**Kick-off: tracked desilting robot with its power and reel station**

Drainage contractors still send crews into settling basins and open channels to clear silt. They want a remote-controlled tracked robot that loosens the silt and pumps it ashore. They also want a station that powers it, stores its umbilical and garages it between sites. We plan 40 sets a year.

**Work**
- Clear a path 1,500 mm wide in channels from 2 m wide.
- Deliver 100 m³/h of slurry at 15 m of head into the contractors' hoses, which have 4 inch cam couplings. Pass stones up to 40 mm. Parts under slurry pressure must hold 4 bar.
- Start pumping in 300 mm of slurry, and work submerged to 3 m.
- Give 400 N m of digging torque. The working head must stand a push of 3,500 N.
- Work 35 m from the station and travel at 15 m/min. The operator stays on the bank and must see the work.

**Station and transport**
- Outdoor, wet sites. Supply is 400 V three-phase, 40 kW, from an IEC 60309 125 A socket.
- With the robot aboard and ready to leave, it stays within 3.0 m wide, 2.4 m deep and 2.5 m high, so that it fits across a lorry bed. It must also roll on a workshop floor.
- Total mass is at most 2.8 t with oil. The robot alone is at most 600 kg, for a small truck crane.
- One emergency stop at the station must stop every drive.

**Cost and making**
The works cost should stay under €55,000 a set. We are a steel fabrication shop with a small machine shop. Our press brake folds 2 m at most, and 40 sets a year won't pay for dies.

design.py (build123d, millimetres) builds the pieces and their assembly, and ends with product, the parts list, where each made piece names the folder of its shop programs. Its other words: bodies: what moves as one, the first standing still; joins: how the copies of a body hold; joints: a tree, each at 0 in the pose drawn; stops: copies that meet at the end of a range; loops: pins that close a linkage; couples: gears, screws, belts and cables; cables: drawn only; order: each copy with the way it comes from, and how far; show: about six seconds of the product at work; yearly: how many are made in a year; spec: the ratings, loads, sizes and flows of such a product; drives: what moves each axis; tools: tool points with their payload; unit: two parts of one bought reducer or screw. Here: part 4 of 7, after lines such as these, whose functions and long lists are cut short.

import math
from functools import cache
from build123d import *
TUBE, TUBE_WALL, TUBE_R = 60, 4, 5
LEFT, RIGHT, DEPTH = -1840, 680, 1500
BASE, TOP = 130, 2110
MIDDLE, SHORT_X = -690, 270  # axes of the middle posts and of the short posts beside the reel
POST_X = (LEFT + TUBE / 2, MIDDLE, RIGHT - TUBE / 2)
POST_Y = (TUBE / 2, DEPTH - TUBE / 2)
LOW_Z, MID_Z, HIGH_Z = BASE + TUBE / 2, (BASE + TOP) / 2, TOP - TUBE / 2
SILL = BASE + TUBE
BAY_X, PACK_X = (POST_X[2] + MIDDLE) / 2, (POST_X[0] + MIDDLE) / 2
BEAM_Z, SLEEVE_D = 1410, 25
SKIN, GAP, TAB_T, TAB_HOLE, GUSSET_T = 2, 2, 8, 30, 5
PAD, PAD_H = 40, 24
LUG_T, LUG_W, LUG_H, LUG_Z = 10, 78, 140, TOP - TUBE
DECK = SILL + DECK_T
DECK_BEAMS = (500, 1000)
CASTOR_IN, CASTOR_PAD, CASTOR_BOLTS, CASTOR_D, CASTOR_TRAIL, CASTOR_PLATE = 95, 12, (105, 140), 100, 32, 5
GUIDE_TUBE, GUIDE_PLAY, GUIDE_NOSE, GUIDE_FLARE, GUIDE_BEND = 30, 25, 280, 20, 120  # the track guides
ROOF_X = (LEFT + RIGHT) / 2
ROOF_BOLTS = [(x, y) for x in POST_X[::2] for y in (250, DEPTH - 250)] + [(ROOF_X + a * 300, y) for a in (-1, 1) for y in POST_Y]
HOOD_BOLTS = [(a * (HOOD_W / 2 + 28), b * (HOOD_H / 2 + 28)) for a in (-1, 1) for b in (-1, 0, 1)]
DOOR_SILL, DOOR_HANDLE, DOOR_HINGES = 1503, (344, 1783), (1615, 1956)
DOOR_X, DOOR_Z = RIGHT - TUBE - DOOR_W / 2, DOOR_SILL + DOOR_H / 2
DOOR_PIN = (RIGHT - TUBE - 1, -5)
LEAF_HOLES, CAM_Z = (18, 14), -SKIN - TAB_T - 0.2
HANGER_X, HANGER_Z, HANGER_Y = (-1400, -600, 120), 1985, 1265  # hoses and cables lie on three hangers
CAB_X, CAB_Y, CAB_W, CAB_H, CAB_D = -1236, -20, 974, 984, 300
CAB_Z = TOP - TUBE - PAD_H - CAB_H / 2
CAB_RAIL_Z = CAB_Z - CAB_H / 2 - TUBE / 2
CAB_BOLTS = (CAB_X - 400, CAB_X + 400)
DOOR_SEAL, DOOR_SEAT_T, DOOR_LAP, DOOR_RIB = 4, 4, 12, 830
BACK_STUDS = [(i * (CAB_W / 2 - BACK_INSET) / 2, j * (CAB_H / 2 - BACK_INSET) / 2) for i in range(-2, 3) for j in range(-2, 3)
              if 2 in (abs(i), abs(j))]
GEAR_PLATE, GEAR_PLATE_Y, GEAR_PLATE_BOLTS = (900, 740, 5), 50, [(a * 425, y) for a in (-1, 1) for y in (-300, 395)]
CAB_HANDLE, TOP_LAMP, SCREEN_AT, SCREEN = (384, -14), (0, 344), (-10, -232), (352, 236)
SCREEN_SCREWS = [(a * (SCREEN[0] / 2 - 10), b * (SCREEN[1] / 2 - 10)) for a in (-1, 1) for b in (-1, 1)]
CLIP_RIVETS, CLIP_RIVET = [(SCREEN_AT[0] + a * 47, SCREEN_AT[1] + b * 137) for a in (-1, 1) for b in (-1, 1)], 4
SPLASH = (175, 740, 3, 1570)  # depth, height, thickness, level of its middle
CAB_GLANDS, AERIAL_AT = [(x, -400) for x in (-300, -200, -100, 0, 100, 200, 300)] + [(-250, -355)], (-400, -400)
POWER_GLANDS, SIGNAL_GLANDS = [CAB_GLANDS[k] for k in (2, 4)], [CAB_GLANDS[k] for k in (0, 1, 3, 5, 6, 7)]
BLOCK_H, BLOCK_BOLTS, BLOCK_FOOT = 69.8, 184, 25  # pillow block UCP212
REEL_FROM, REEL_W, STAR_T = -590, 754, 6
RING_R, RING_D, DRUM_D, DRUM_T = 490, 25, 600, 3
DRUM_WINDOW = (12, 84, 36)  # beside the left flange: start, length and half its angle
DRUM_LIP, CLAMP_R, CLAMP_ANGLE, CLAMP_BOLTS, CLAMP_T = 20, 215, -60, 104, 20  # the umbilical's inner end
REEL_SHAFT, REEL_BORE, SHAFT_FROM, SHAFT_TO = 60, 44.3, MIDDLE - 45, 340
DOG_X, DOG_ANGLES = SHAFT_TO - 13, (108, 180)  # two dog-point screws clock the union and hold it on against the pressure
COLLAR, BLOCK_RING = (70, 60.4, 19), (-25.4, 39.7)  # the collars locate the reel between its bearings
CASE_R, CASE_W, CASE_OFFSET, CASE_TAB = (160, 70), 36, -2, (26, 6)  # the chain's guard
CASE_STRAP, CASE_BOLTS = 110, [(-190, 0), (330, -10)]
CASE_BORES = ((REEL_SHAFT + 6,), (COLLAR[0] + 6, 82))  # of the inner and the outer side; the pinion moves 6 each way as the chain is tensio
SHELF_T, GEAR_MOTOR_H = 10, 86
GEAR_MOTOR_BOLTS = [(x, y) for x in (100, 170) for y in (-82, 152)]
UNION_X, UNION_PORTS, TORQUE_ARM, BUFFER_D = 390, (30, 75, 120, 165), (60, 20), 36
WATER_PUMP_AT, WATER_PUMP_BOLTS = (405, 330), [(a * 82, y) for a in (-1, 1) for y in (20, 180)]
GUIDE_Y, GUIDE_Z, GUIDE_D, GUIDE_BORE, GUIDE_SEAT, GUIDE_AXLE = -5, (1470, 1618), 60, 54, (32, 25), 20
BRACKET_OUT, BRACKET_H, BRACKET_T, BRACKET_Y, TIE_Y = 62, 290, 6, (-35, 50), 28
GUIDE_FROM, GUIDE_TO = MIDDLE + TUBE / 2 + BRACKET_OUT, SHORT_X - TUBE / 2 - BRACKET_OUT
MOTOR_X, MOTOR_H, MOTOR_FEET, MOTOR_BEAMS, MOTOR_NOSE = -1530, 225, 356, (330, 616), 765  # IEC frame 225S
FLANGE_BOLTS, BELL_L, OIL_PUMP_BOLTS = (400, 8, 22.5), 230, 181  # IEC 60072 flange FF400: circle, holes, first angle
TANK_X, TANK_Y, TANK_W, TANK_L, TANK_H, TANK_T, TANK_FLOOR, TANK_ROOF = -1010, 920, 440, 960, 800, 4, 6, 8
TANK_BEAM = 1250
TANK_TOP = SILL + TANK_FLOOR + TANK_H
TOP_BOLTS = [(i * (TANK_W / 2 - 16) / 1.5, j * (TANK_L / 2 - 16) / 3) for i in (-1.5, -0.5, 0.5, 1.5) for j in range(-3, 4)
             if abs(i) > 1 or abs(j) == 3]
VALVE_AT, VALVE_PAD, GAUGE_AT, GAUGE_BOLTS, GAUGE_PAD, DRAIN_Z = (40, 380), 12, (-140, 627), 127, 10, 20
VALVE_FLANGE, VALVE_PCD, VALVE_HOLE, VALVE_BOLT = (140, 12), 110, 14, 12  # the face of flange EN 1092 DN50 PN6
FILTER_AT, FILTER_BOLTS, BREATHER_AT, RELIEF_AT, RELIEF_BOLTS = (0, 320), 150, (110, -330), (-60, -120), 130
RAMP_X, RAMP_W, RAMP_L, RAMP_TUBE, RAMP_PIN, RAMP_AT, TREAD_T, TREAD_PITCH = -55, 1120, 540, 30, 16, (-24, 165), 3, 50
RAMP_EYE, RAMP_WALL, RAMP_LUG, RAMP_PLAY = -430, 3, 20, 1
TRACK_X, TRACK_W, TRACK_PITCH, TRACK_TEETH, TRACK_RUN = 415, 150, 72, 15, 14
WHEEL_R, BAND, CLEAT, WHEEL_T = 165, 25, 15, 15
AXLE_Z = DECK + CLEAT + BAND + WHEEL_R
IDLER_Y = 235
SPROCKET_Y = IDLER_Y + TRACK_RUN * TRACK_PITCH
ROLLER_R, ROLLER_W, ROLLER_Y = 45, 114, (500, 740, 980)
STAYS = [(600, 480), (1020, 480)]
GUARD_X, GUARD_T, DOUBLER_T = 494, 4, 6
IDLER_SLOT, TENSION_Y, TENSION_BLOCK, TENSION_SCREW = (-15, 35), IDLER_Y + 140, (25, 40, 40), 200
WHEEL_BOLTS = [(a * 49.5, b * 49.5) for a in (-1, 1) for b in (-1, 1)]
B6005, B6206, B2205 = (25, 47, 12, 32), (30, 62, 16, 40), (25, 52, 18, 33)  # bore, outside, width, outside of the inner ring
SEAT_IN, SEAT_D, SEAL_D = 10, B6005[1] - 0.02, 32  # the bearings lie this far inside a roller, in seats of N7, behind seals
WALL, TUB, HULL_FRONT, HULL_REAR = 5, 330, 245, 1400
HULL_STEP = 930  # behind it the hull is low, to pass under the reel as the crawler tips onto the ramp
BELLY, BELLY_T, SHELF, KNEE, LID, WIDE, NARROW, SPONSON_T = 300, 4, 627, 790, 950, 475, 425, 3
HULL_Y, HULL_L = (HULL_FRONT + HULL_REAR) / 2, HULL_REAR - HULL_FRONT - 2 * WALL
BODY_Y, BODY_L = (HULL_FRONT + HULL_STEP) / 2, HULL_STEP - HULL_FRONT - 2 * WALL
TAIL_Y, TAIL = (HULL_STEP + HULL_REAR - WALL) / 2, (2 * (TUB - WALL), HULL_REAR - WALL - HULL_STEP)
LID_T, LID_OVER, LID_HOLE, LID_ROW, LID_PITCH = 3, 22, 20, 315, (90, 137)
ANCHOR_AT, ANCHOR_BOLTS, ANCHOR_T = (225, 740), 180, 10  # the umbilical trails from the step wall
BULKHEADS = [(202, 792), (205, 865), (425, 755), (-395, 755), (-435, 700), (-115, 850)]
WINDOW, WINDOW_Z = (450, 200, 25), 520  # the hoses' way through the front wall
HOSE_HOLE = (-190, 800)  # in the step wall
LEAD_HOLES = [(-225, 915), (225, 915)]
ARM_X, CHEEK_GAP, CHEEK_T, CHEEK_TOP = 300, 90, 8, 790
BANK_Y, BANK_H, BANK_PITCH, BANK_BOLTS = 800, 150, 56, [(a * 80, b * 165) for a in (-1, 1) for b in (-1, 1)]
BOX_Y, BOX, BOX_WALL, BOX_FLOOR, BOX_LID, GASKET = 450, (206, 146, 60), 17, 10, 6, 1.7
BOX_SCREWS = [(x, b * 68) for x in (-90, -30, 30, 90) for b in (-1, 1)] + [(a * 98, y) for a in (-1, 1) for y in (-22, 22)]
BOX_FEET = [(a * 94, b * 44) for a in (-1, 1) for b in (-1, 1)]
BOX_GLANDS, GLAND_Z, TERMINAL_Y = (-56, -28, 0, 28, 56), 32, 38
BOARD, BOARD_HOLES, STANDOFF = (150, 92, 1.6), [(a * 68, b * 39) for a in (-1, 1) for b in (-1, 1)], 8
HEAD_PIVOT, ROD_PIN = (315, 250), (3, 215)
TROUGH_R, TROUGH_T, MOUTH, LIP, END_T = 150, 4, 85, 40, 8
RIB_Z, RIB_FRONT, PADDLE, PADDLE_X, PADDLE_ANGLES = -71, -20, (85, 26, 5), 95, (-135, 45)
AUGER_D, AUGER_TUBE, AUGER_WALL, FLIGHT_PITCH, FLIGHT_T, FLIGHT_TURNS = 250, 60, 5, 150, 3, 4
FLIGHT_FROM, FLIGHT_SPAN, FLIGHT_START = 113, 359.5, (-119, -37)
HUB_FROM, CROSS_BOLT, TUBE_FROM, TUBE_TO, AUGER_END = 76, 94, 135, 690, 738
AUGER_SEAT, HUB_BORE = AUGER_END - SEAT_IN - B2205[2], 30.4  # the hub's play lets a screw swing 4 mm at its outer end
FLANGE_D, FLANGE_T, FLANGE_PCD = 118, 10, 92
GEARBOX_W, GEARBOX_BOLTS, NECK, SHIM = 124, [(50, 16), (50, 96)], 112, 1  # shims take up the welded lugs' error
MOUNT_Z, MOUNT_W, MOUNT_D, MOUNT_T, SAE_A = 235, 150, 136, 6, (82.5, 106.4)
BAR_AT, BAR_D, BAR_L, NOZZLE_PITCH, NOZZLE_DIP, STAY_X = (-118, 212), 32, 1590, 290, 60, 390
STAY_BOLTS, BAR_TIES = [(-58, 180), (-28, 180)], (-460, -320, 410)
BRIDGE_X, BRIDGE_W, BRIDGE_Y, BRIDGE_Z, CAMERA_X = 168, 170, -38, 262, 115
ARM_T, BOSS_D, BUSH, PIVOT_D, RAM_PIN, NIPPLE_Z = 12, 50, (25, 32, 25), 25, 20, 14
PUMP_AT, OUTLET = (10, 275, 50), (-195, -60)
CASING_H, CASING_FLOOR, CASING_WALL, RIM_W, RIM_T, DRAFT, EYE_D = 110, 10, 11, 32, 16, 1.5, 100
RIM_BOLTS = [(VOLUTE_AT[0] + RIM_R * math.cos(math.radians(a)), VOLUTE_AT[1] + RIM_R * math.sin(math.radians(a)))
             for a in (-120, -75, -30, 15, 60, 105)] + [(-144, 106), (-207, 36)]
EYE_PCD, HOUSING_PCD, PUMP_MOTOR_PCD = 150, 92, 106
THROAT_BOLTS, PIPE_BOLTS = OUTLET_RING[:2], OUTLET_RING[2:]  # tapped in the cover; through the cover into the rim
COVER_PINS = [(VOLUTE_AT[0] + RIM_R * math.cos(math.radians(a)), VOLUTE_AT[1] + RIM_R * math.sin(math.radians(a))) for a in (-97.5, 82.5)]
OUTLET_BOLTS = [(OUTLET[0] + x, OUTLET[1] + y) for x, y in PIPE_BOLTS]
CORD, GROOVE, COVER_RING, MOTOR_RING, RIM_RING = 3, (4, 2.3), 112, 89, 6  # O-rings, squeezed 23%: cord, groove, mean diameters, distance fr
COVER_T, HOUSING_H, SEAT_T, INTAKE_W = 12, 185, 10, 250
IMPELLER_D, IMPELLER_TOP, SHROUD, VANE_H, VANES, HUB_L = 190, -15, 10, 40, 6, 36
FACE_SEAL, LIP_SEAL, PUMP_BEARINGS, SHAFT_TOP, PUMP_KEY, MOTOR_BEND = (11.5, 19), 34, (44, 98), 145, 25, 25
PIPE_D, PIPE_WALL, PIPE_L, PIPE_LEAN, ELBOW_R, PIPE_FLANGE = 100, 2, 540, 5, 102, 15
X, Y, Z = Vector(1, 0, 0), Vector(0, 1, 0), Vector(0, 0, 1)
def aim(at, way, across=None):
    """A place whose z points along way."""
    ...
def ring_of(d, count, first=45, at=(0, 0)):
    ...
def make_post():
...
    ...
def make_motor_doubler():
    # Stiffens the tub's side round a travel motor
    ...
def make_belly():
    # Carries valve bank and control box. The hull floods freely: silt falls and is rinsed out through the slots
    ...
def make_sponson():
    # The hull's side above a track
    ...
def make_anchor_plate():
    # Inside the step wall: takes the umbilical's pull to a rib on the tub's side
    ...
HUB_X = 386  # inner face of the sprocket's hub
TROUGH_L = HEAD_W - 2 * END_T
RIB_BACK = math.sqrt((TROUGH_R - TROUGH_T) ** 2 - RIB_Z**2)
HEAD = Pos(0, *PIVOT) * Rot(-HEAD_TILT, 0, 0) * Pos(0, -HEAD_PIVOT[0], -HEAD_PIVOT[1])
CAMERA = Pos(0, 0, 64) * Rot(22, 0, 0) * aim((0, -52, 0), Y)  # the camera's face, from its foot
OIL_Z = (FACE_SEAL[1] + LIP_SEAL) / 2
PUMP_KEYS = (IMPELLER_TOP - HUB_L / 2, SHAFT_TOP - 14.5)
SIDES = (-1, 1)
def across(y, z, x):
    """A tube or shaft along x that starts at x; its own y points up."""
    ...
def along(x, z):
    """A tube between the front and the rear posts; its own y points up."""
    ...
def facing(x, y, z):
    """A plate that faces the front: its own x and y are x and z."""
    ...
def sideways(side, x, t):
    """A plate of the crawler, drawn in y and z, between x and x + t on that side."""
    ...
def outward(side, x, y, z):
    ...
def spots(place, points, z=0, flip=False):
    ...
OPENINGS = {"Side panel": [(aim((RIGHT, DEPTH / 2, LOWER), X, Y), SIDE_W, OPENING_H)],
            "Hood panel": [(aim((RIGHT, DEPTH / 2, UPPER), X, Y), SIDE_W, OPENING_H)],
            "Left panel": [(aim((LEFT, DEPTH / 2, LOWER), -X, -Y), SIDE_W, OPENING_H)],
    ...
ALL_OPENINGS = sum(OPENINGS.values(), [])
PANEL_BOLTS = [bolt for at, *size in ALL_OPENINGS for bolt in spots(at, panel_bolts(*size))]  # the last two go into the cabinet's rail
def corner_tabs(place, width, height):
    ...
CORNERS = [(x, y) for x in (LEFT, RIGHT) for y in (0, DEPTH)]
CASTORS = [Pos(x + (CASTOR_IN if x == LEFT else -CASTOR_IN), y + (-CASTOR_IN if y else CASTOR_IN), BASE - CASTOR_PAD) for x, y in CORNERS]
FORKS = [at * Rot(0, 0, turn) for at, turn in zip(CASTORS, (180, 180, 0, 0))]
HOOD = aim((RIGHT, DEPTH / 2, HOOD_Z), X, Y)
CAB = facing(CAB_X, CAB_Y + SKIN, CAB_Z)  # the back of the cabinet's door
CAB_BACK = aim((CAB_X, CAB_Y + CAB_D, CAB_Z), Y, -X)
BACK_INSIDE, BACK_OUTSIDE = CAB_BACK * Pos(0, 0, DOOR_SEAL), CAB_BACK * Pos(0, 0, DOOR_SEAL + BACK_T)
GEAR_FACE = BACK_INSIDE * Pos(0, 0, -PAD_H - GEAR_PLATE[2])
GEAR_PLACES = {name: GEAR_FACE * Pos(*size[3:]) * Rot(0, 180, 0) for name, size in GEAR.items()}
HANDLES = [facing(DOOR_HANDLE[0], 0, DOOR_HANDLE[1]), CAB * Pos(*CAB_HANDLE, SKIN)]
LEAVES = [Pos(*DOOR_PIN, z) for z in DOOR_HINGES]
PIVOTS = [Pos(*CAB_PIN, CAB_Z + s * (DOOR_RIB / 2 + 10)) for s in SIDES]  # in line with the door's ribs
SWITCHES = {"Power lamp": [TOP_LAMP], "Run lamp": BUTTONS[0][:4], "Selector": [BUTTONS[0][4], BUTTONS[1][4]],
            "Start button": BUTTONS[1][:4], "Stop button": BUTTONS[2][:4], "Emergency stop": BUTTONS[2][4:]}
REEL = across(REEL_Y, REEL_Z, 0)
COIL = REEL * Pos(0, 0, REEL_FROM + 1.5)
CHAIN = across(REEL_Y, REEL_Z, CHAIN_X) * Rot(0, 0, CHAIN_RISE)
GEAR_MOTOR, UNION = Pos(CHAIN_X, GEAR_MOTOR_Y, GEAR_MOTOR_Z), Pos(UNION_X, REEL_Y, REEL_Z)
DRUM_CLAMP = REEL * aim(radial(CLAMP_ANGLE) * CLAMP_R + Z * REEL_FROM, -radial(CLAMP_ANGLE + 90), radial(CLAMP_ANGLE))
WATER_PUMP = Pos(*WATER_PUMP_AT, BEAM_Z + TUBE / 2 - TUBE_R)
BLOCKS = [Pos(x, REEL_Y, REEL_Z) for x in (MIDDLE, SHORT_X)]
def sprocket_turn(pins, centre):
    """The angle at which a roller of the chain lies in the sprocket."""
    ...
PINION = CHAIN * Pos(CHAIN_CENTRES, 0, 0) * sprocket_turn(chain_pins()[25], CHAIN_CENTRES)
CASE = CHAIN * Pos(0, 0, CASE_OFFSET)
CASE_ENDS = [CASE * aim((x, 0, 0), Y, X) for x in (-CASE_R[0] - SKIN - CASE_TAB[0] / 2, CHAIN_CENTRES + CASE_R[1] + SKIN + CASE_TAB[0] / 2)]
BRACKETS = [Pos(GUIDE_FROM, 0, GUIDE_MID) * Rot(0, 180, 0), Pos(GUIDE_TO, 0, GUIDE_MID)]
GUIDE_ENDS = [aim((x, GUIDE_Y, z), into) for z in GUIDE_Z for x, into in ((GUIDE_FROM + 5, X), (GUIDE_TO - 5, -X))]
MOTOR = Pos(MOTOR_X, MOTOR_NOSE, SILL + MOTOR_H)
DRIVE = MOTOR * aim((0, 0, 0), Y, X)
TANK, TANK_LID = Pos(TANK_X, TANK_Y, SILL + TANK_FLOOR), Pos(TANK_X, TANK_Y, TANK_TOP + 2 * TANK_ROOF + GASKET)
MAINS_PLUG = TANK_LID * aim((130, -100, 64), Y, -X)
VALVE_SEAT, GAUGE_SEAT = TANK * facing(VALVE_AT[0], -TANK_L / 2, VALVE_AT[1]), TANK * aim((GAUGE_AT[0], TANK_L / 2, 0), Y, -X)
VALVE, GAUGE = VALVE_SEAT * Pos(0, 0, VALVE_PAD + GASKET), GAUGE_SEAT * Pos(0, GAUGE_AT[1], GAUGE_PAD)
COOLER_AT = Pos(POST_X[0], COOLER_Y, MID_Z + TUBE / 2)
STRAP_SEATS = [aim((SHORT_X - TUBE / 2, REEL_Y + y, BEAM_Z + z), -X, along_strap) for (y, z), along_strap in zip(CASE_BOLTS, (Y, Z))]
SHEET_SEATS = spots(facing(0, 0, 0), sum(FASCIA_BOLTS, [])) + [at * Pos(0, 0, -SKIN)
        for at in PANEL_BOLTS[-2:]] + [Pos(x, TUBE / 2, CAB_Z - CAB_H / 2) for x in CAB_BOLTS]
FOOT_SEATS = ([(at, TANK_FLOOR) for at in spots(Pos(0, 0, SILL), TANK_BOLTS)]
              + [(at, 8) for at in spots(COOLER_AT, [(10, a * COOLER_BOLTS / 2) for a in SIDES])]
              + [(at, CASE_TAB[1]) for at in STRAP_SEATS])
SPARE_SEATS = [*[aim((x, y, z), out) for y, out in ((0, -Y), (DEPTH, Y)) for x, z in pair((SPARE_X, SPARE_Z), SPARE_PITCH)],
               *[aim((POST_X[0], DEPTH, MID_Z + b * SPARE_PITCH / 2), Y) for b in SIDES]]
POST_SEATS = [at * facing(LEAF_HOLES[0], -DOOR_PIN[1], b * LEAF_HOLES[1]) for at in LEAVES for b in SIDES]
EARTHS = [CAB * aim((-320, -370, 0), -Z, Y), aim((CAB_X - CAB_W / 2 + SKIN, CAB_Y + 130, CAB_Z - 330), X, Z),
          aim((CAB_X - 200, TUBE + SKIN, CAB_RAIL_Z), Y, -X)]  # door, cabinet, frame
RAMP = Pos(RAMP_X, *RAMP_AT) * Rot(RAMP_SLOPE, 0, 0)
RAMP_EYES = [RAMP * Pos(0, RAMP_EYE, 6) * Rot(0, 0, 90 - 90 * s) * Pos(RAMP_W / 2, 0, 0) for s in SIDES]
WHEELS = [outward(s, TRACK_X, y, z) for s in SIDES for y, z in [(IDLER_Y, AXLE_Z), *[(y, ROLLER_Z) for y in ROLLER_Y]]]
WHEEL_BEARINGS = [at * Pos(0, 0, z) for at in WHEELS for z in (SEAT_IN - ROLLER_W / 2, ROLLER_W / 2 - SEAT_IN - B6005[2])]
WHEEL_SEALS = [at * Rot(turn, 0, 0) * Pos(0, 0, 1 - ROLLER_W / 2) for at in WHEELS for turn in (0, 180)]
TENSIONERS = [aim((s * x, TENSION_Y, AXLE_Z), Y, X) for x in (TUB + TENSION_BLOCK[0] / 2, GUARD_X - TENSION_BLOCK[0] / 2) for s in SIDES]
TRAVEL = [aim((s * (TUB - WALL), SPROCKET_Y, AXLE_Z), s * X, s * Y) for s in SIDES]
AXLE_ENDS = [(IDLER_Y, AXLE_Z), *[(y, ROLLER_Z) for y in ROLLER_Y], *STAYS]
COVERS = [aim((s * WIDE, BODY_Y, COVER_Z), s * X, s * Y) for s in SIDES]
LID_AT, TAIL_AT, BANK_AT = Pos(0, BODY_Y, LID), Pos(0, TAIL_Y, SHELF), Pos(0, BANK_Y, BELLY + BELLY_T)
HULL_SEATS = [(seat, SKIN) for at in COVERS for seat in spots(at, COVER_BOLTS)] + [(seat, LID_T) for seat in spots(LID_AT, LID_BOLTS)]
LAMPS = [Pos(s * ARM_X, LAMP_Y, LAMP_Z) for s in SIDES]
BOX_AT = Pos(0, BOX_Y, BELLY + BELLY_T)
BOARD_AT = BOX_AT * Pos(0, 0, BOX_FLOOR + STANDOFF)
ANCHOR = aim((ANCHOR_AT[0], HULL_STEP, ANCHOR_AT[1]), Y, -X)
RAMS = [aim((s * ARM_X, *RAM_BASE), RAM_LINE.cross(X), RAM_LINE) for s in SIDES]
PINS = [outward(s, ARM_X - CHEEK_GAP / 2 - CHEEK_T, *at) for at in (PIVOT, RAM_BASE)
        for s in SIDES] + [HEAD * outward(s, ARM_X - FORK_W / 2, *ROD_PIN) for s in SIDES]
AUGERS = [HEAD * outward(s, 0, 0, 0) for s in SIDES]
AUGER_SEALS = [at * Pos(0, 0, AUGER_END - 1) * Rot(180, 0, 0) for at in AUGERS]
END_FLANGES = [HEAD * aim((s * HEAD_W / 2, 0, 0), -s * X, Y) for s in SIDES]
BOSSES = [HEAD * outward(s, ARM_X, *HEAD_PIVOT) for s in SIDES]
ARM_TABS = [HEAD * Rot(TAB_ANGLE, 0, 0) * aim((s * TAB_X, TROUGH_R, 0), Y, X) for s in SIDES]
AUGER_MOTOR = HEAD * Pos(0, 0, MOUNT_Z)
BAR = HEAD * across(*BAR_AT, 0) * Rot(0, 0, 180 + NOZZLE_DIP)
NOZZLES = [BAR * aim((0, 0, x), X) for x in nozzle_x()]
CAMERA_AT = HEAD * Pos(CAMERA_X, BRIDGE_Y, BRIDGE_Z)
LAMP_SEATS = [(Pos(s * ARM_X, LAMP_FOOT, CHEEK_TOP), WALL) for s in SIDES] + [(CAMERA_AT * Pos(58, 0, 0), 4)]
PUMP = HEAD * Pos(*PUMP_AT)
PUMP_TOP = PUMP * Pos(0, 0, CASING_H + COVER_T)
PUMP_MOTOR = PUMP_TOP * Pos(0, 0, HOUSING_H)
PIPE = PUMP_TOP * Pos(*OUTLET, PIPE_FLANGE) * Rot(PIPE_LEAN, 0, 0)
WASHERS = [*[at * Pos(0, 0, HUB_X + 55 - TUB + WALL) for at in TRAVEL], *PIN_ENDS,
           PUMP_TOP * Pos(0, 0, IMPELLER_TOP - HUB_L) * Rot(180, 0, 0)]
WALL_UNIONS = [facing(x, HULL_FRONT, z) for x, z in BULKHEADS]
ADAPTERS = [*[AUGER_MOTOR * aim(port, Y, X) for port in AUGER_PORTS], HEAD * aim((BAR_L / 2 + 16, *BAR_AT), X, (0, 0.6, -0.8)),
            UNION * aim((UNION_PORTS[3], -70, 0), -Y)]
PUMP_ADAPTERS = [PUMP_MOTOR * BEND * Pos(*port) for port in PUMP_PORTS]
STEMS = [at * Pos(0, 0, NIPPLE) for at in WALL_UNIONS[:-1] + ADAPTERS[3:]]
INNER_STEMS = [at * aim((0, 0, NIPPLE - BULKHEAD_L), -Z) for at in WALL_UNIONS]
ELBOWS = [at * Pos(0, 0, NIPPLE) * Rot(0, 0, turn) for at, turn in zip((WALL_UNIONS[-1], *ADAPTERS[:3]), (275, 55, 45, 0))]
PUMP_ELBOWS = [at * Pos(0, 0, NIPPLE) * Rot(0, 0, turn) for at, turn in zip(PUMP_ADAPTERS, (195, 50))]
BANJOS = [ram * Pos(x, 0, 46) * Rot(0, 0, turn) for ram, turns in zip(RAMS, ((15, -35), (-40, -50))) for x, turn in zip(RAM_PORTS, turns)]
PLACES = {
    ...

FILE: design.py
    "Short post": [Pos(SHORT_X, y, BEAM_Z - TUBE / 2) for y in POST_Y],
    "Bay rail": [across(y, z, MIDDLE + TUBE / 2) for y, z in [(y, LOW_Z) for y in (*POST_Y, *DECK_BEAMS)]],
    "Bay lintel": [across(POST_Y[0], HIGH_Z, MIDDLE + TUBE / 2), across(POST_Y[1], HIGH_Z, MIDDLE + TUBE / 2) * Rot(0, 0, 180)],
    "Pack rail": [across(y, z, LEFT + TUBE) for y, z in ((POST_Y[0], LOW_Z), *[(POST_Y[1], z) for z in (LOW_Z, MID_Z)])],
    "Rear lintel": [across(POST_Y[1], HIGH_Z, LEFT + TUBE)],
    "Splash plate": [across(SPLASH[0] / 2 + TUBE_R, SPLASH[3], MIDDLE - TUBE / 2 - SPLASH[2])],
    "Pack lintel": [across(POST_Y[0], HIGH_Z, LEFT + TUBE)],
    "Cabinet rail": [across(POST_Y[0] + SKIN, CAB_RAIL_Z, LEFT + TUBE)],
    "Motor beam": [across(y, LOW_Z, LEFT + TUBE) for y in (*MOTOR_BEAMS, TANK_BEAM)],
    "Side rail": [along(x, z) for z in (LOW_Z, HIGH_Z) for x in POST_X] + [along(POST_X[2], MID_Z)],
    "Cooler rail": [along(POST_X[0], MID_Z)],
    "Reel beam": [along(MIDDLE, BEAM_Z)],
    "Drive beam": [along(SHORT_X, BEAM_Z)],
    "Hose hanger": [Pos(x, 0, 0) for x in HANGER_X],
    "Beam sleeve": [Pos(MOTOR_X + a * MOTOR_FEET / 2, y, BASE) for y in (*MOTOR_BEAMS, TANK_BEAM) for a in SIDES]
        + [at * Pos(0, a * BLOCK_BOLTS / 2, -BLOCK_H - TUBE) for at in BLOCKS for a in SIDES],
    "Corner tab": [tab for opening in ALL_OPENINGS for tab in corner_tabs(*opening)][:-2],
    "Gusset": [facing(RIGHT - TUBE, y, DOOR_SILL) for y in (SKIN + GUSSET_T, DEPTH - SKIN)],
    "Lifting lug": [aim((x, y, LUG_Z) + out * LUG_T * (into.cross(Z).dot(out) < 0), into.cross(Z), into) for x, y in CORNERS
                    for into, out in ((X if x == LEFT else -X, Y if y else -Y), (-Y if y else Y, -X if x == LEFT else X))],
    "Pad": [Pos(x, y, TOP) for x, y in ROOF_BOLTS] + [Pos(x, TUBE / 2, TOP - TUBE - PAD_H) for x in CAB_BOLTS]
        + [Pos(MIDDLE, DEPTH / 2, TOP)],
    "Castor pad": CASTORS,
    "Deck": [Pos(BAY_X, DEPTH / 2, SILL)],
    "Track guide": [aim((s * (TRACK_X - TRACK_W / 2 - GUIDE_PLAY - GUIDE_TUBE / 2), DEPTH - TUBE, DECK + GUIDE_TUBE / 2), -s * Z, -Y)
                    for s in SIDES],
    "Motor shelf": [GEAR_MOTOR * Pos(0, 0, -GEAR_MOTOR_H - SHELF_T)],
    "Union shelf": [UNION * Pos(0, 0, -BLOCK_H - TUBE_R - SHELF_T)],
    "Pump shelf": [WATER_PUMP * Pos(0, 0, -SHELF_T)],
    "Roller bracket": BRACKETS,
    "Door keeper": [facing(SHORT_X + TUBE / 2 + 11, SKIN + TAB_T, DOOR_HANDLE[1])],
    "Ramp lug": [across(*RAMP_AT, RAMP_X + x) for x in (-RAMP_W / 2 - RAMP_PLAY - RAMP_LUG, RAMP_W / 2 + RAMP_PLAY)],
    "Ramp screw with thread lock": [aim((RAMP_X + s * (RAMP_W / 2 + RAMP_PLAY), *RAMP_AT), -s * X) for s in SIDES],
    "Frame rivet nut": SHEET_SEATS + [at for at, _ in FOOT_SEATS] + SPARE_SEATS,
    "Blanking bolt": SPARE_SEATS,
    "Frame bolt": [at * Pos(0, 0, SKIN) for at in SHEET_SEATS],
    "Foot bolt": [at * Pos(0, 0, grip) for at, grip in FOOT_SEATS],
    "Castor plate": CASTORS,
    "Castor fork": FORKS,
    "Castor wheel": [at * aim((-CASTOR_TRAIL, 0, CASTOR_D / 2 + CASTOR_PAD - BASE), Y) for at in FORKS],
    "Castor bolt": [bolt for at in CASTORS for bolt in spots(at, castor_holes(), -CASTOR_PLATE, True)],
    "Ramp side": [RAMP * aim((s * (RAMP_W - RAMP_TUBE) / 2, -RAMP_L, 0), Y, X) for s in SIDES],
    "Ramp rung": [RAMP * across(y, 0, RAMP_TUBE - RAMP_W / 2) for y in (RAMP_TUBE / 2 - RAMP_L, -RAMP_L / 2, -50)],
    "Tread plate": [RAMP * Pos(0, -RAMP_L / 2 + 3, RAMP_TUBE / 2)],
    "Ramp eye": RAMP_EYES,
    "Ramp chain": [RAMP_EYES[1] * Pos(22, 0, GUSSET_T / 2) * Rot(0, 0, 60) * Pos(23.6, 0, 0)],
    **{name: [at * Pos(0, 0, -SKIN) for at, _, _ in openings] for name, openings in OPENINGS.items()},
    "Fascia": [facing(0, 0, 0)],
    "Roof": [Pos(ROOF_X, DEPTH / 2, TOP) * Rot(0, 0, turn) for turn in (0, 180)],
    "Hood frame": [HOOD],
    "Hood": [HOOD * Pos(0, 0, SKIN)],
    "Panel bolt": PANEL_BOLTS[:-2] + spots(Pos(0, 0, TOP + PAD_H), ROOF_BOLTS, SKIN),
    "Hood bolt": spots(HOOD, HOOD_BOLTS, SKIN),
    "Hood nut": spots(HOOD, HOOD_BOLTS, -SKIN, True),
    "Service door": [facing(DOOR_X, SKIN, DOOR_Z)],
    "Post leaf": LEAVES,
    "Door leaf": LEAVES,
    "Hinge screw": [at * facing(-LEAF_HOLES[0], 2, b * LEAF_HOLES[1]) for at in LEAVES for b in SIDES],
    "Post rivet nut": POST_SEATS,
    "Post screw": [at * Pos(0, 0, 3) for at in POST_SEATS],

    "Hinge nut": [at * aim((-LEAF_HOLES[0], SKIN - DOOR_PIN[1], b * LEAF_HOLES[1]), Y, Z) for at in LEAVES for b in SIDES],
    "Handle base": HANDLES,
    "Handle grip": HANDLES,
    "Handle cam": [HANDLES[0] * Rot(0, 0, 180), HANDLES[1]],
    "Cam screw": [at * Pos(0, 0, CAM_Z - 3) * Rot(180, 0, 0) for at in HANDLES],
    "Cabinet front": [CAB],
    "Cabinet side": [across(CAB_Y + (CAB_D + SKIN) / 2, CAB_Z, CAB_X + x) for x in (-CAB_W / 2, CAB_W / 2 - SKIN)],
    "Cabinet end": [Pos(CAB_X, CAB_Y + (CAB_D + SKIN) / 2, CAB_Z + z) for z in (-CAB_H / 2, CAB_H / 2 - SKIN)],
    "Back seat": [CAB_BACK * Pos(0, 0, -DOOR_SEAT_T)],
    "Back stud": spots(CAB_BACK, BACK_STUDS),
    "Back seal": [CAB_BACK * Pos(0, 0, DOOR_SEAL / 2)],
    "Back nut": spots(BACK_OUTSIDE, BACK_STUDS),
    "Plate pad": spots(BACK_INSIDE, GEAR_PLATE_BOLTS, -PAD_H),
    "Mounting plate": [GEAR_FACE * Pos(0, GEAR_PLATE_Y)],
    "Door seat": [CAB * Pos(0, 0, -DOOR_SEAL - DOOR_SEAT_T)],
    "Door seal": [CAB * Pos(0, 0, -DOOR_SEAL / 2)],
    "Cabinet back": [BACK_INSIDE],
    "Cabinet bolt": [aim((x, TUBE / 2, CAB_Z + CAB_H / 2 - SKIN), -Z) for x in CAB_BOLTS]
        + spots(GEAR_FACE, GEAR_PLATE_BOLTS, 0, True),
    "Control door": [CAB],
    "Door rib": [CAB * aim((-DOOR_RIB / 2, y, 0), X, -Z) for y in (-DOOR_RIB / 2 - 20, DOOR_RIB / 2)]
        + [CAB * aim((x, -DOOR_RIB / 2, 0), Y, -Z) for x in (-370, 355)],
    "Earth stud": EARTHS,
    "Earth washer": EARTHS,
    "Earth lug": [at * Pos(0, 0, 2) for at in EARTHS],
    "Earth nut": [at * Pos(0, 0, 4) for at in EARTHS],
    "Pivot base": PIVOTS,
    "Pivot leaf": PIVOTS,
    **{name: spots(CAB, points, SKIN) for name, points in SWITCHES.items()},
    "Selector knob": spots(CAB, SWITCHES["Selector"], SKIN + 4),
    "Start cap": spots(CAB, SWITCHES["Start button"], SKIN + 4),
    "Stop cap": spots(CAB, SWITCHES["Stop button"], SKIN + 4),
    "Emergency stop mushroom": spots(CAB, SWITCHES["Emergency stop"], SKIN + 4),
    "Panel nut": [at * Pos(0, 0, -SKIN - 5) for at in HANDLES] + spots(CAB, sum(SWITCHES.values(), []), -5),
    "Clip rivet": spots(CAB, CLIP_RIVETS, SKIN),
    "Touch screen": [CAB * Pos(*SCREEN_AT, SKIN)],
    "Screen glass": [CAB * Pos(*SCREEN_AT, SKIN)],
    "Screen screw": spots(CAB * Pos(*SCREEN_AT, 0), SCREEN_SCREWS, 0, True),
    **{name: [at] for name, at in GEAR_PLACES.items()},
    "Switchgear screw": [screw for name, at in GEAR_PLACES.items() for screw in spots(at, gear_screws(name), 5)],
    "Power gland": spots(BACK_OUTSIDE, POWER_GLANDS),
    "Signal gland": spots(BACK_OUTSIDE, SIGNAL_GLANDS),
    "Aerial": spots(BACK_OUTSIDE, [AERIAL_AT]),
    "Mains plug": [MAINS_PLUG],
    "Power gland nut": spots(BACK_INSIDE, POWER_GLANDS, 0, True),
    "Signal gland nut": spots(BACK_INSIDE, SIGNAL_GLANDS + [AERIAL_AT], 0, True),
    "Reel shaft": [REEL],
    "Reel tail": [REEL * Pos(0, 0, SHAFT_FROM)],
    "Reel collar": [REEL * Pos(0, 0, x) for x in (MIDDLE + BLOCK_RING[1], SHORT_X + BLOCK_RING[0] - COLLAR[2])],
    "Reel star": [REEL * Pos(0, 0, x) for x in (REEL_FROM - STAR_T, REEL_FROM + REEL_W)],
    "Reel ring": [REEL * Pos(0, 0, x) for x in (REEL_FROM - STAR_T / 2, REEL_FROM + REEL_W + STAR_T / 2)],
    "Reel drum": [REEL * Pos(0, 0, REEL_FROM)],
    "Drum lip": [REEL * Pos(radial(DRUM_WINDOW[2]) * ((DRUM_D - DRUM_LIP) / 2 - DRUM_T) + Z * REEL_FROM)],
    "Drum clamp": [DRUM_CLAMP],
    "Clamp bolt with thread lock": [DRUM_CLAMP * aim((x, -STAR_T, 0), -Y) for x, _ in pair((0, 0), CLAMP_BOLTS)],
    "Umbilical coil": [COIL],
    "Reel sprocket": [CHAIN * Pos(0, 0, -5) * sprocket_turn(chain_pins()[62], 0)],
    "Reel chain": [CHAIN],
    **{f"Chain guard {name}": [CASE * Pos(0, 0, side * (CASE_W + SKIN) / 2) * Rot(turn, 0, 0) for turn in (180, 0)]
       for name, side in (("inner", -1), ("rim", 0), ("outer", 1))},
    "Chain guard tab": [at * Pos(0, 0, z) for z in (-CASE_TAB[1], 0) for at in CASE_ENDS],
    "Chain guard strap": [at * Pos((CASE_STRAP - CASE_W) / 2, 0, 0) for at in STRAP_SEATS],
    "Chain guard bolt": [at * Pos(0, 0, CASE_TAB[1]) for at in CASE_ENDS],
    "Chain guard nut": [at * Pos(0, 0, -CASE_TAB[1]) * Rot(180, 0, 0) for at in CASE_ENDS],
    "Drive sprocket": [PINION],
    "Gear motor": [GEAR_MOTOR],
    "Gear motor shaft": [PINION],
    "Pinion washer": [PINION * Pos(0, 0, -5) * Rot(180, 0, 0)],
    "Pinion bolt with thread lock": [PINION * Pos(0, 0, -9) * Rot(180, 0, 0)],
    "Gear motor bolt": spots(GEAR_MOTOR, GEAR_MOTOR_BOLTS, -GEAR_MOTOR_H - SHELF_T, True),
    "Gear motor nut": spots(GEAR_MOTOR, GEAR_MOTOR_BOLTS, 12 - GEAR_MOTOR_H),
    "Torque buffer": [UNION * Pos(TORQUE_ARM[0], 0, -BLOCK_H - TUBE_R - 2 * SHELF_T)],
    "Union screw with thread lock": [REEL * aim(radial(angle) * 45 + Z * DOG_X, radial(angle)) for angle in DOG_ANGLES],
    "Water pump": [WATER_PUMP],
    "Water pump bolt with thread lock": spots(WATER_PUMP, WATER_PUMP_BOLTS, 8),
    "Radio transmitter": [WATER_PUMP * Pos(153, -30, 0)],
    "Rotary union": [UNION],
    "Union rotor": [REEL * Pos(0, 0, UNION_X)],
    "Pillow block": BLOCKS,
    "Pillow block ring": [at * aim((0, 0, 0), X, Z) for at in BLOCKS],
    "Grub screw": [at * Pos(30, 0, 40) for at in BLOCKS],
    "Beam bolt": [at * Pos(0, a * BLOCK_BOLTS / 2, BLOCK_FOOT - BLOCK_H) for at in BLOCKS for a in SIDES]
        + [aim((MOTOR_X + a * MOTOR_FEET / 2, y, BASE), -Z) for y in MOTOR_BEAMS for a in SIDES],
    "Beam nut": [at * aim((0, a * BLOCK_BOLTS / 2, -BLOCK_H - TUBE), -Z) for at in BLOCKS for a in SIDES]
        + [Pos(MOTOR_X + a * MOTOR_FEET / 2, y, SILL + 28) for y in MOTOR_BEAMS for a in SIDES],
    "Guide roller": [across(GUIDE_Y, z, GUIDE_FROM + 5) for z in GUIDE_Z],
    "Guide hub": GUIDE_ENDS,
    "Guide bush": GUIDE_ENDS,
    "Guide axle": [across(GUIDE_Y, z, GUIDE_FROM) for z in GUIDE_Z],
    "Guide bolt": [aim((x, GUIDE_Y, z), out) for z in GUIDE_Z for x, out in ((GUIDE_FROM - BRACKET_T, -X), (GUIDE_TO + BRACKET_T, X))],
    "Tie sleeve": [at * Pos(38, TIE_Y, BRACKET_T - BRACKET_H / 2) for at in BRACKETS],
    "Tie rod": [at * Pos(38, TIE_Y, 165) for at in BRACKETS],
    "Tie nut": [at * aim((38, TIE_Y, s * BRACKET_H / 2), s * Z) for at in BRACKETS for s in SIDES],
    "Main motor": [MOTOR],
    "Main motor rotor": [DRIVE],
    "Bell housing": [DRIVE],
    "Jaw coupling": [DRIVE],
    "Oil pump": [DRIVE * Pos(0, 0, BELL_L)],
    "Oil pump shaft": [DRIVE * Pos(0, 0, BELL_L)],
    "Bell bolt": spots(DRIVE, ring_of(*FLANGE_BOLTS), 20),
    "Bell nut": spots(DRIVE, ring_of(*FLANGE_BOLTS), -22, True),
    "Oil pump bolt": spots(DRIVE, pair((0, 0), OIL_PUMP_BOLTS), BELL_L + 20),
    "Tank floor": [Pos(TANK_X, TANK_Y, SILL)],
    "Tank front": [TANK],
    "Tank rear": [TANK * Rot(0, 0, 180)],
    "Tank baffle": [TANK * facing(0, 0, 250)],
    "Tank rim": [Pos(TANK_X, TANK_Y, TANK_TOP)],
    "Tank gasket": [TANK_LID * Pos(0, 0, -TANK_ROOF - (GASKET + 2) / 2)],
    "Tank top": [TANK_LID * Pos(0, 0, -TANK_ROOF)],
    "Tank bolt": spots(TANK_LID, TOP_BOLTS),
    "Valve pad": [VALVE_SEAT],
    "Valve gasket": [VALVE_SEAT * Pos(0, 0, VALVE_PAD + (GASKET - 2) / 2)],
    "Gauge pad": [GAUGE_SEAT],
    "Gauge bolt": spots(GAUGE, [(0, b * GAUGE_BOLTS / 2) for b in SIDES], 10),
    "Drain plug": [GAUGE_SEAT * Pos(0, DRAIN_Z, GAUGE_PAD)],
    "Return filter": [TANK_LID * Pos(*FILTER_AT)],
    "Breather": [TANK_LID * Pos(*BREATHER_AT)],
    "Relief block": [TANK_LID * Pos(*RELIEF_AT)],
    "Level gauge": [GAUGE],
    "Suction valve": [VALVE],
    "Valve handwheel": [VALVE * aim((120, 0, 90), X)],
    "Oil cooler": [COOLER_AT],
    "Fitting bolt": spots(TANK_LID, pair(FILTER_AT, FILTER_BOLTS) + pair(RELIEF_AT, RELIEF_BOLTS), 10),
    "Valve bolt": spots(VALVE, ring_of(VALVE_PCD, 4), VALVE_FLANGE[1]),
    "Front wall": [facing(0, HULL_FRONT + WALL, 0)],
    "Window trim": [facing(0, HULL_FRONT + WALL, WINDOW_Z)],
    "Wall rib": [sideways(s, TUB - WALL, WALL) for s in SIDES] + [Pos(0, 2 * BODY_Y, 0) * Rot(0, 0, 180) * sideways(-1, TUB - WALL, WALL)],
    "Step wall": [facing(0, HULL_STEP, 0)],
    "Rear wall": [facing(0, HULL_REAR, (SHELF + BELLY) / 2)],
    "Tail tab": corner_tabs(TAIL_AT * Pos(0, 0, SKIN), *TAIL),
    "Tail cover": [TAIL_AT],
    "Tail bolt": spots(TAIL_AT, panel_bolts(*TAIL), LID_T),
    "Motor doubler": [at * Pos(0, 0, WALL) for at in TRAVEL],
    "Anchor plate": [ANCHOR * Pos(0, 0, -WALL - ANCHOR_T)],
    "Tub side": [sideways(s, TUB - WALL, WALL) for s in SIDES],
    "Belly": [Pos(0, HULL_Y, BELLY)],
    "Sponson": [Pos(0, BODY_Y, 0) * Rot(0, 0, 90 - 90 * s) for s in SIDES],
    "Cheek": [sideways(s, x, CHEEK_T) for s in SIDES for x in (ARM_X - CHEEK_GAP / 2 - CHEEK_T, ARM_X + CHEEK_GAP / 2)],
    "Cheek box": [Pos(s * ARM_X, 0, 0) for s in SIDES],
    "Lifting eye": [Pos(s * (ARM_X + CHEEK_GAP / 2 + CHEEK_T / 2), y, LID - 34) * Rot(0, 0, turn) * across(0, 0, -CHEEK_T / 2)
                    for y, turn in ((HULL_FRONT, 0), (HULL_STEP, 180)) for s in SIDES],
    "Tension block": TENSIONERS,
    "Tension screw": [at * Pos(0, 0, IDLER_Y + SEAL_D / 2 + TENSION_SCREW - TENSION_Y) * Rot(0, 0, 30) for at in TENSIONERS],
    "Tension nut": [at * Pos(0, 0, TENSION_BLOCK[2]) * Rot(0, 0, 30) for at in TENSIONERS],
    "Side cover": COVERS,
    "Lid": [LID_AT],
    "Hull rivet nut": [at for at, _ in HULL_SEATS],
    "Cover bolt with thread lock": [at * Pos(0, 0, grip) for at, grip in HULL_SEATS],
    "Hose grommet": [aim((HOSE_HOLE[0], HULL_STEP - WALL, HOSE_HOLE[1]), Y)],
    "Anchor screw with thread lock": spots(ANCHOR, ring_of(ANCHOR_BOLTS, 4), 10),
    "Umbilical head": [ANCHOR],
    "Lamp": LAMPS,
    "Lamp lens": [at * facing(0, 8, 0) for at in LAMPS],
    "Lamp bolt": [at * Pos(0, 0, 4) for at, _ in LAMP_SEATS],
    "Lamp nut": [at * Pos(0, 0, -t) * Rot(180, 0, 0) for at, t in LAMP_SEATS],
    "Valve bank": [BANK_AT],
    "Bank bolt": spots(BANK_AT, BANK_BOLTS, 10),
    "Bank nut": spots(BANK_AT, BANK_BOLTS, -BELLY_T, True),
    "Bulkhead nut": [aim((x, HULL_FRONT + WALL, z), Y) for x, z in BULKHEADS + LEAD_HOLES],
    "Control box": [BOX_AT],
    "Box gasket": [BOX_AT * Pos(0, 0, BOX[2] - GROOVE[1] / 2)],
    "Box lid": [BOX_AT * Pos(0, 0, BOX[2])],
    "Lid screw with thread lock": spots(BOX_AT, BOX_SCREWS, BOX[2] + BOX_LID),
    "Box screw with thread lock": spots(BOX_AT, BOX_FEET, -BELLY_T, True),
    "Driver board": [BOARD_AT],
    "Standoff": spots(BOX_AT, BOARD_HOLES, BOX_FLOOR),
    "Board screw": spots(BOARD_AT, BOARD_HOLES, BOARD[2]),
    "Cable gland": [BOX_AT * aim((x, BOX[1] / 2, GLAND_Z), Y) for x in BOX_GLANDS] + [facing(x, HULL_FRONT, z) for x, z in LEAD_HOLES],
    "Track": [across(SPROCKET_Y, AXLE_Z, s * TRACK_X) for s in SIDES],
    "Track sprocket": [across(SPROCKET_Y, AXLE_Z, s * TRACK_X - WHEEL_T / 2) for s in SIDES],
    "Sprocket hub": [at * Pos(0, 0, HUB_X - TUB + WALL) for at in TRAVEL],
    "Travel motor": TRAVEL,
    "Travel motor shaft": TRAVEL,
    "Travel motor bolt with thread lock": [bolt for at in TRAVEL for bolt in spots(at, WHEEL_BOLTS, WALL + DOUBLER_T)],
    "Idler disc": [at * Pos(0, 0, -WHEEL_T / 2) for at in WHEELS[::4]],
    "Idler hub": WHEELS[::4],
    "Track roller": [at for k, at in enumerate(WHEELS) if k % 4],
    "Wheel axle": WHEELS,
    "Axle spacer": [at * Pos(0, 0, ROLLER_W / 2 - SEAT_IN + 0.15) for at in WHEELS],
    "Wheel bearing inner": WHEEL_BEARINGS,
    "Wheel bearing outer": WHEEL_BEARINGS,
    "Wheel seal": WHEEL_SEALS,
    "Wheel seal sleeve": WHEEL_SEALS,
    "Guard stay": [outward(s, TUB, y, z) for s in SIDES for y, z in STAYS],
    "Track guard": [sideways(s, GUARD_X, GUARD_T) for s in SIDES],
    "Axle bolt with thread lock": [aim((s * (TUB - WALL), y, z), -s * X) for s in SIDES for y, z in AXLE_ENDS],
    "Guard bolt with thread lock": [outward(s, GUARD_X + GUARD_T, y, z) for s in SIDES for y, z in AXLE_ENDS],
    "End washer": WASHERS,
    "End bolt with thread lock": [at * Pos(0, 0, 4) for at in WASHERS],
    "Trough": [HEAD],
    "End plate": [HEAD * sideways(s, TROUGH_L / 2, END_T) for s in SIDES],
    "Gearbox lug": [HEAD * sideways(s, GEARBOX_W / 2 + SHIM, CHEEK_T) for s in SIDES],
    "Motor mount": [HEAD],
    "Lift arm": [HEAD * sideways(s, ARM_X - ARM_T / 2, ARM_T) for s in SIDES],
    "Arm boss": BOSSES,
    "Arm tab": ARM_TABS,
    "Trough bolt": [at * Pos(0, 0, -TROUGH_T - 0.45) * Rot(180, 0, 0) for at in ARM_TABS],
    "Gearbox rib": [HEAD * Pos(0, (RIB_FRONT + RIB_BACK) / 2, RIB_Z)],
    "Grease nipple": [at * aim((-BOSS_D / 2, 0, NIPPLE_Z), -X) for at in BOSSES],
    "Arm bush": [HEAD * across(*HEAD_PIVOT, s * ARM_X + x) for s in SIDES for x in (1 - CHEEK_GAP / 2, CHEEK_GAP / 2 - 1 - BUSH[2])],
    "Bar lug": [HEAD * sideways(s, STAY_X - CHEEK_T, CHEEK_T) for s in SIDES],
    "Camera bridge": [HEAD * Pos(BRIDGE_X, BRIDGE_Y, 0)],
    "Pump seat": [HEAD * Pos(0, 0, PUMP_AT[2] - SEAT_T)],
    "Intake side": [HEAD * sideways(s, INTAKE_W / 2, TROUGH_T) for s in SIDES],
    "Intake floor": [HEAD],
    "Pivot pin": PINS[:2],
    "Cylinder pin": PINS[2:4],
    "Rod pin": PINS[4:],
    "Cylinder barrel": RAMS,
    "Cylinder rod": RAMS,
    "Cylinder fork": RAMS,
    "Auger tube": [at * Pos(0, 0, TUBE_FROM) for at in AUGERS],
    "Auger hub": AUGERS,
    "Auger end": AUGERS,
    "Auger disc": [at * Pos(0, 0, TUBE_TO - 18) for at in AUGERS],
    "Left flight": [AUGERS[0] * Pos(0, 0, FLIGHT_FROM + k * FLIGHT_PITCH) * Rot(0, 0, FLIGHT_START[0]) for k in range(FLIGHT_TURNS)],
    "Right flight": [AUGERS[1] * Pos(0, 0, FLIGHT_FROM + k * FLIGHT_PITCH) * Rot(0, 0, FLIGHT_START[1]) for k in range(FLIGHT_TURNS)],
    "Auger paddle": [at * Rot(0, 0, turn) * aim(((AUGER_TUBE + PADDLE[0]) / 2, -PADDLE[2] / 2, PADDLE_X), Y, X)
                     for at, turn in zip(AUGERS, PADDLE_ANGLES)],
    "Shear bolt": [at * aim((0, AUGER_TUBE / 2, CROSS_BOLT), Y) for at in AUGERS],
    "Shear nut": [at * aim((0, -AUGER_TUBE / 2, CROSS_BOLT), -Y) for at in AUGERS],
    "Auger bearing inner": [at * Pos(0, 0, AUGER_SEAT) for at in AUGERS],
    "Auger bearing outer": [at * Pos(0, 0, AUGER_SEAT) for at in AUGERS],
    "Auger seal": AUGER_SEALS,
    "Auger seal sleeve": AUGER_SEALS,
    "End flange": END_FLANGES,
    "Flange screw": [screw for at in END_FLANGES for screw in spots(at, ring_of(FLANGE_PCD, 4), -FLANGE_T, True)],
    "Gearbox case": [HEAD],
    "Gearbox output": [AUGERS[1]],
    "Gearbox input": [HEAD],
    "Gearbox shim": [HEAD * outward(s, GEARBOX_W / 2, y, z) for s in SIDES for y, z in GEARBOX_BOLTS],
    "Gearbox bolt": [HEAD * outward(s, GEARBOX_W / 2 + SHIM + CHEEK_T, y, z) for s in SIDES for y, z in GEARBOX_BOLTS],
    "Auger coupling": [HEAD * Pos(0, 0, NECK + 1)],
    "Auger motor": [AUGER_MOTOR],
    "Auger motor shaft": [AUGER_MOTOR],
    "Auger motor bolt": spots(AUGER_MOTOR, pair((0, 0), SAE_A[1]), -MOUNT_T, True),
    "Auger motor nut": [at * Rot(0, 0, 30) for at in spots(AUGER_MOTOR, pair((0, 0), SAE_A[1]), 14)],
    "Spray bar": [BAR * Pos(0, 0, -BAR_L / 2)],
    "Nozzle": NOZZLES,
    "Jet with thread lock": [at * Pos(0, 0, 52) for at in NOZZLES],
    "Bar plug": [BAR * aim((0, 0, -BAR_L / 2), -Z)],
    "Bar inlet": [BAR * Pos(0, 0, BAR_L / 2)],
    "Bar stay": [HEAD * sideways(s, STAY_X, WALL) for s in SIDES],
    "Stay bolt": [HEAD * outward(s, STAY_X + WALL, y, z) for s in SIDES for y, z in STAY_BOLTS],
    "Camera": [CAMERA_AT],
    "Camera window": [CAMERA_AT * CAMERA * Pos(0, 0, 7) * Rot(180, 0, 0)],
    "Pump casing": [PUMP],
    "Pump cover": [PUMP * Pos(0, 0, CASING_H)],
    "Casing screw": spots(PUMP, ring_of(EYE_PCD, 4), CASING_FLOOR),
    "Housing screw": spots(PUMP_TOP, ring_of(HOUSING_PCD, 4), -COVER_T, True),
    "Casing cord": [PUMP * Pos(0, 0, CASING_H - GROOVE[1] / 2)],
    "Cover ring": spots(PUMP_TOP, [(0, 0), OUTLET], -GROOVE[1] / 2),
    "Motor ring": [PUMP_MOTOR * Pos(0, 0, -GROOVE[1] / 2)],
    "Rim bolt": spots(PUMP_TOP, RIM_BOLTS),
    "Bearing housing": [PUMP_TOP],
    "Oil plug": [PUMP_TOP * aim((62, 0, OIL_Z), X)],
    "Bearing spacer": [PUMP_TOP],
    "Bearing sleeve": [PUMP_TOP],
    "Pump shaft": [PUMP_TOP],
    "Pump key": [PUMP_TOP * Pos(8.5, 0, z) for z in PUMP_KEYS],
    "Thrust bearing inner": [PUMP_TOP * Pos(0, 0, PUMP_BEARINGS[0])],
    "Thrust bearing outer": [PUMP_TOP * Pos(0, 0, PUMP_BEARINGS[0])],
    "Pump bearing inner": [PUMP_TOP * Pos(0, 0, PUMP_BEARINGS[1])],
    "Pump bearing outer": [PUMP_TOP * Pos(0, 0, PUMP_BEARINGS[1])],
    "Pump seal": [PUMP_TOP * Pos(0, 0, LIP_SEAL + 1)],
    "Face seal seat": [PUMP_TOP * Pos(0, 0, FACE_SEAL[0])],
    "Face seal head": [PUMP_TOP * Pos(0, 0, IMPELLER_TOP)],
    "Pump coupling": [PUMP_TOP * Pos(0, 0, PUMP_BEARINGS[1] + B6206[2] + 2.5)],
    "Impeller": [PUMP_TOP * Pos(0, 0, IMPELLER_TOP)],
    "Pump motor": [PUMP_MOTOR],
    "Pump motor shaft": [PUMP_MOTOR],
    "Pump motor bolt": spots(PUMP_MOTOR, ring_of(PUMP_MOTOR_PCD, 4), 14),
    "Pipe flange": [PUMP_TOP * Pos(*OUTLET)],
    "Pipe screw": spots(PUMP_TOP, OUTLET_BOLTS, PIPE_FLANGE),
    "Throat screw with thread lock": spots(PUMP_TOP * Pos(*OUTLET), THROAT_BOLTS, PIPE_FLANGE),
    "Cover pin": spots(PUMP, COVER_PINS, CASING_H - 14),
    "Discharge pipe": [PIPE],
    "Pipe elbow": [PIPE * Pos(0, 0, PIPE_L)],
    "Hose coupling": [PIPE * aim((0, -ELBOW_R, PIPE_L + ELBOW_R), -Y)],
    "Hose elbow": ELBOWS,
    "Pump elbow": PUMP_ELBOWS,
    "Hose stem": STEMS + INNER_STEMS,
    "Bulkhead union": WALL_UNIONS,
    "Port adapter": ADAPTERS,
    "Pump adapter": PUMP_ADAPTERS,
    "Banjo": BANJOS,
}


def placed(name, piece):
    return [at * piece for at in PLACES[name]]


if __name__ == "__main__":
    assembly = Compound(children=[
        *placed("Post", make_post()),  # Post
        *placed("Corner post", make_corner_post()),  # Corner post
        *placed("Left post", make_left_post()),  # Left post
        *placed("Middle post", make_middle_post()),  # Middle post
        *placed("Door post", make_door_post()),  # Door post
        *placed("Short post", make_short_post()),  # Short post
        *placed("Bay rail", make_bay_rail()),  # Bay rail
        *placed("Bay lintel", make_bay_lintel()),  # Bay lintel
        *placed("Pack rail", make_pack_rail()),  # Pack rail
        *placed("Pack lintel", make_pack_lintel()),  # Pack lintel
        *placed("Rear lintel", make_rear_lintel()),  # Rear lintel
        *placed("Cabinet rail", make_cabinet_rail()),  # Cabinet rail
        *placed("Motor beam", make_motor_beam()),  # Motor beam
        *placed("Side rail", make_side_rail()),  # Side rail
        *placed("Cooler rail", make_cooler_rail()),  # Cooler rail
        *placed("Reel beam", make_reel_beam()),  # Reel beam
        *placed("Drive beam", make_drive_beam()),  # Drive beam
        *placed("Hose hanger", make_hose_hanger()),  # Hose hanger
        *placed("Corner tab", make_corner_tab()),  # Corner tab
        *placed("Gusset", make_gusset()),  # Gusset

        *placed("Splash plate", make_splash_plate()),  # Splash plate
        *placed("Lifting lug", make_lifting_lug()),  # Lifting lug
        *placed("Pad", make_pad()),  # Pad
        *placed("Castor pad", make_castor_pad()),  # Castor pad
        *placed("Deck", make_deck()),  # Deck
        *placed("Track guide", make_track_guide()),  # Track guide
        *placed("Motor shelf", make_motor_shelf()),  # Motor shelf
        *placed("Union shelf", make_union_shelf()),  # Union shelf
        *placed("Pump shelf", make_pump_shelf()),  # Pump shelf
        *placed("Roller bracket", make_roller_bracket()),  # Roller bracket
        *placed("Ramp lug", make_ramp_lug()),  # Ramp lug
        *placed("Tread plate", make_tread_plate()),  # Tread plate
        *placed("Ramp eye", make_ramp_eye()),  # Ramp eye
        *placed("Reel shaft", make_reel_shaft()),  # Reel shaft
        *placed("Reel tail", make_reel_tail()),  # Reel tail
        *placed("Reel star", make_reel_star()),  # Reel star
        *placed("Reel ring", make_reel_ring()),  # Reel ring
        *placed("Reel drum", make_reel_drum()),  # Reel drum
        *placed("Drum lip", make_drum_lip()),  # Drum lip
        *placed("Drum clamp", make_drum_clamp()),  # Drum clamp
        *placed("Tie sleeve", make_tie_sleeve()),  # Tie sleeve
        *placed("Beam sleeve", make_beam_sleeve()),  # Beam sleeve
        *placed("Reel collar", make_reel_collar()),  # Reel collar
        *placed("Chain guard rim", make_chain_guard_rim()),  # Chain guard rim
        *placed("Chain guard tab", make_chain_guard_tab()),  # Chain guard tab
        *placed("Chain guard strap", make_chain_guard_strap()),  # Chain guard strap
        *placed("Door keeper", make_door_keeper()),  # Door keeper
        *placed("Chain guard inner", make_chain_guard_side(*CASE_BORES[0])),  # Chain guard inner
        *placed("Chain guard outer", make_chain_guard_side(*CASE_BORES[1])),  # Chain guard outer
        *placed("Reel sprocket", make_reel_sprocket()),  # Reel sprocket
        *placed("Ramp side", make_ramp_side()),  # Ramp side
        *placed("Ramp rung", make_ramp_rung()),  # Ramp rung
        *placed("Side panel", make_side_panel()),  # Side panel
        *placed("Hood panel", make_hood_panel()),  # Hood panel
        *placed("Left panel", make_left_panel()),  # Left panel
        *placed("Grille panel", make_grille_panel()),  # Grille panel
        *placed("Gauge panel", make_gauge_panel()),  # Gauge panel
        *placed("Rear panel", make_rear_panel()),  # Rear panel
        *placed("Slotted panel", make_slotted_panel()),  # Slotted panel
        *placed("Front panel", make_front_panel()),  # Front panel
        *placed("Fascia", make_fascia()),  # Fascia
        *placed("Roof", make_roof()),  # Roof
        *placed("Hood frame", make_hood_frame()),  # Hood frame
        *placed("Hood", make_hood()),  # Hood
        *placed("Service door", make_service_door()),  # Service door
        *placed("Tank floor", make_tank_floor()),  # Tank floor
        *placed("Tank front", make_tank_front()),  # Tank front
        *placed("Tank rear", make_tank_rear()),  # Tank rear
        *placed("Tank baffle", make_tank_baffle()),  # Tank baffle
        *placed("Tank rim", make_tank_rim()),  # Tank rim
        *placed("Tank top", make_tank_top()),  # Tank top
        *placed("Valve pad", make_valve_pad()),  # Valve pad
        *placed("Gauge pad", make_gauge_pad()),  # Gauge pad
        *placed("Valve gasket", make_valve_gasket()),  # Valve gasket
        *placed("Tank gasket", make_tank_gasket()),  # Tank gasket
        *placed("Cabinet front", make_cabinet_front()),  # Cabinet front
        *placed("Cabinet side", make_cabinet_side()),  # Cabinet side
        *placed("Cabinet end", make_cabinet_end()),  # Cabinet end
        *placed("Control door", make_control_door()),  # Control door
        *placed("Cabinet back", make_cabinet_back()),  # Cabinet back
        *placed("Door seat", make_door_seat()),  # Door seat
        *placed("Back seat", make_back_seat()),  # Back seat
        *placed("Plate pad", make_pad()),  # Plate pad
        *placed("Mounting plate", make_mounting_plate()),  # Mounting plate
        *placed("Door rib", make_door_rib()),  # Door rib
        *placed("Tail tab", make_corner_tab()),  # Tail tab
        *placed("Guide roller", make_guide_roller()),  # Guide roller
        *placed("Guide hub", make_guide_hub()),  # Guide hub
        *placed("Guide bush", make_guide_bush()),  # Guide bush
        *placed("Guide axle", make_guide_axle()),  # Guide axle
        *placed("Front wall", make_front_wall()),  # Front wall
        *placed("Wall rib", make_wall_rib()),  # Wall rib
        *placed("Step wall", make_step_wall()),  # Step wall
        *placed("Rear wall", make_rear_wall()),  # Rear wall
        *placed("Tail cover", make_tail_cover()),  # Tail cover
        *placed("Motor doubler", make_motor_doubler()),  # Motor doubler
        *placed("Anchor plate", make_anchor_plate()),  # Anchor plate
        *placed("Tub side", make_tub_side()),  # Tub side
        *placed("Belly", make_belly()),  # Belly
        *placed("Sponson", make_sponson()),  # Sponson
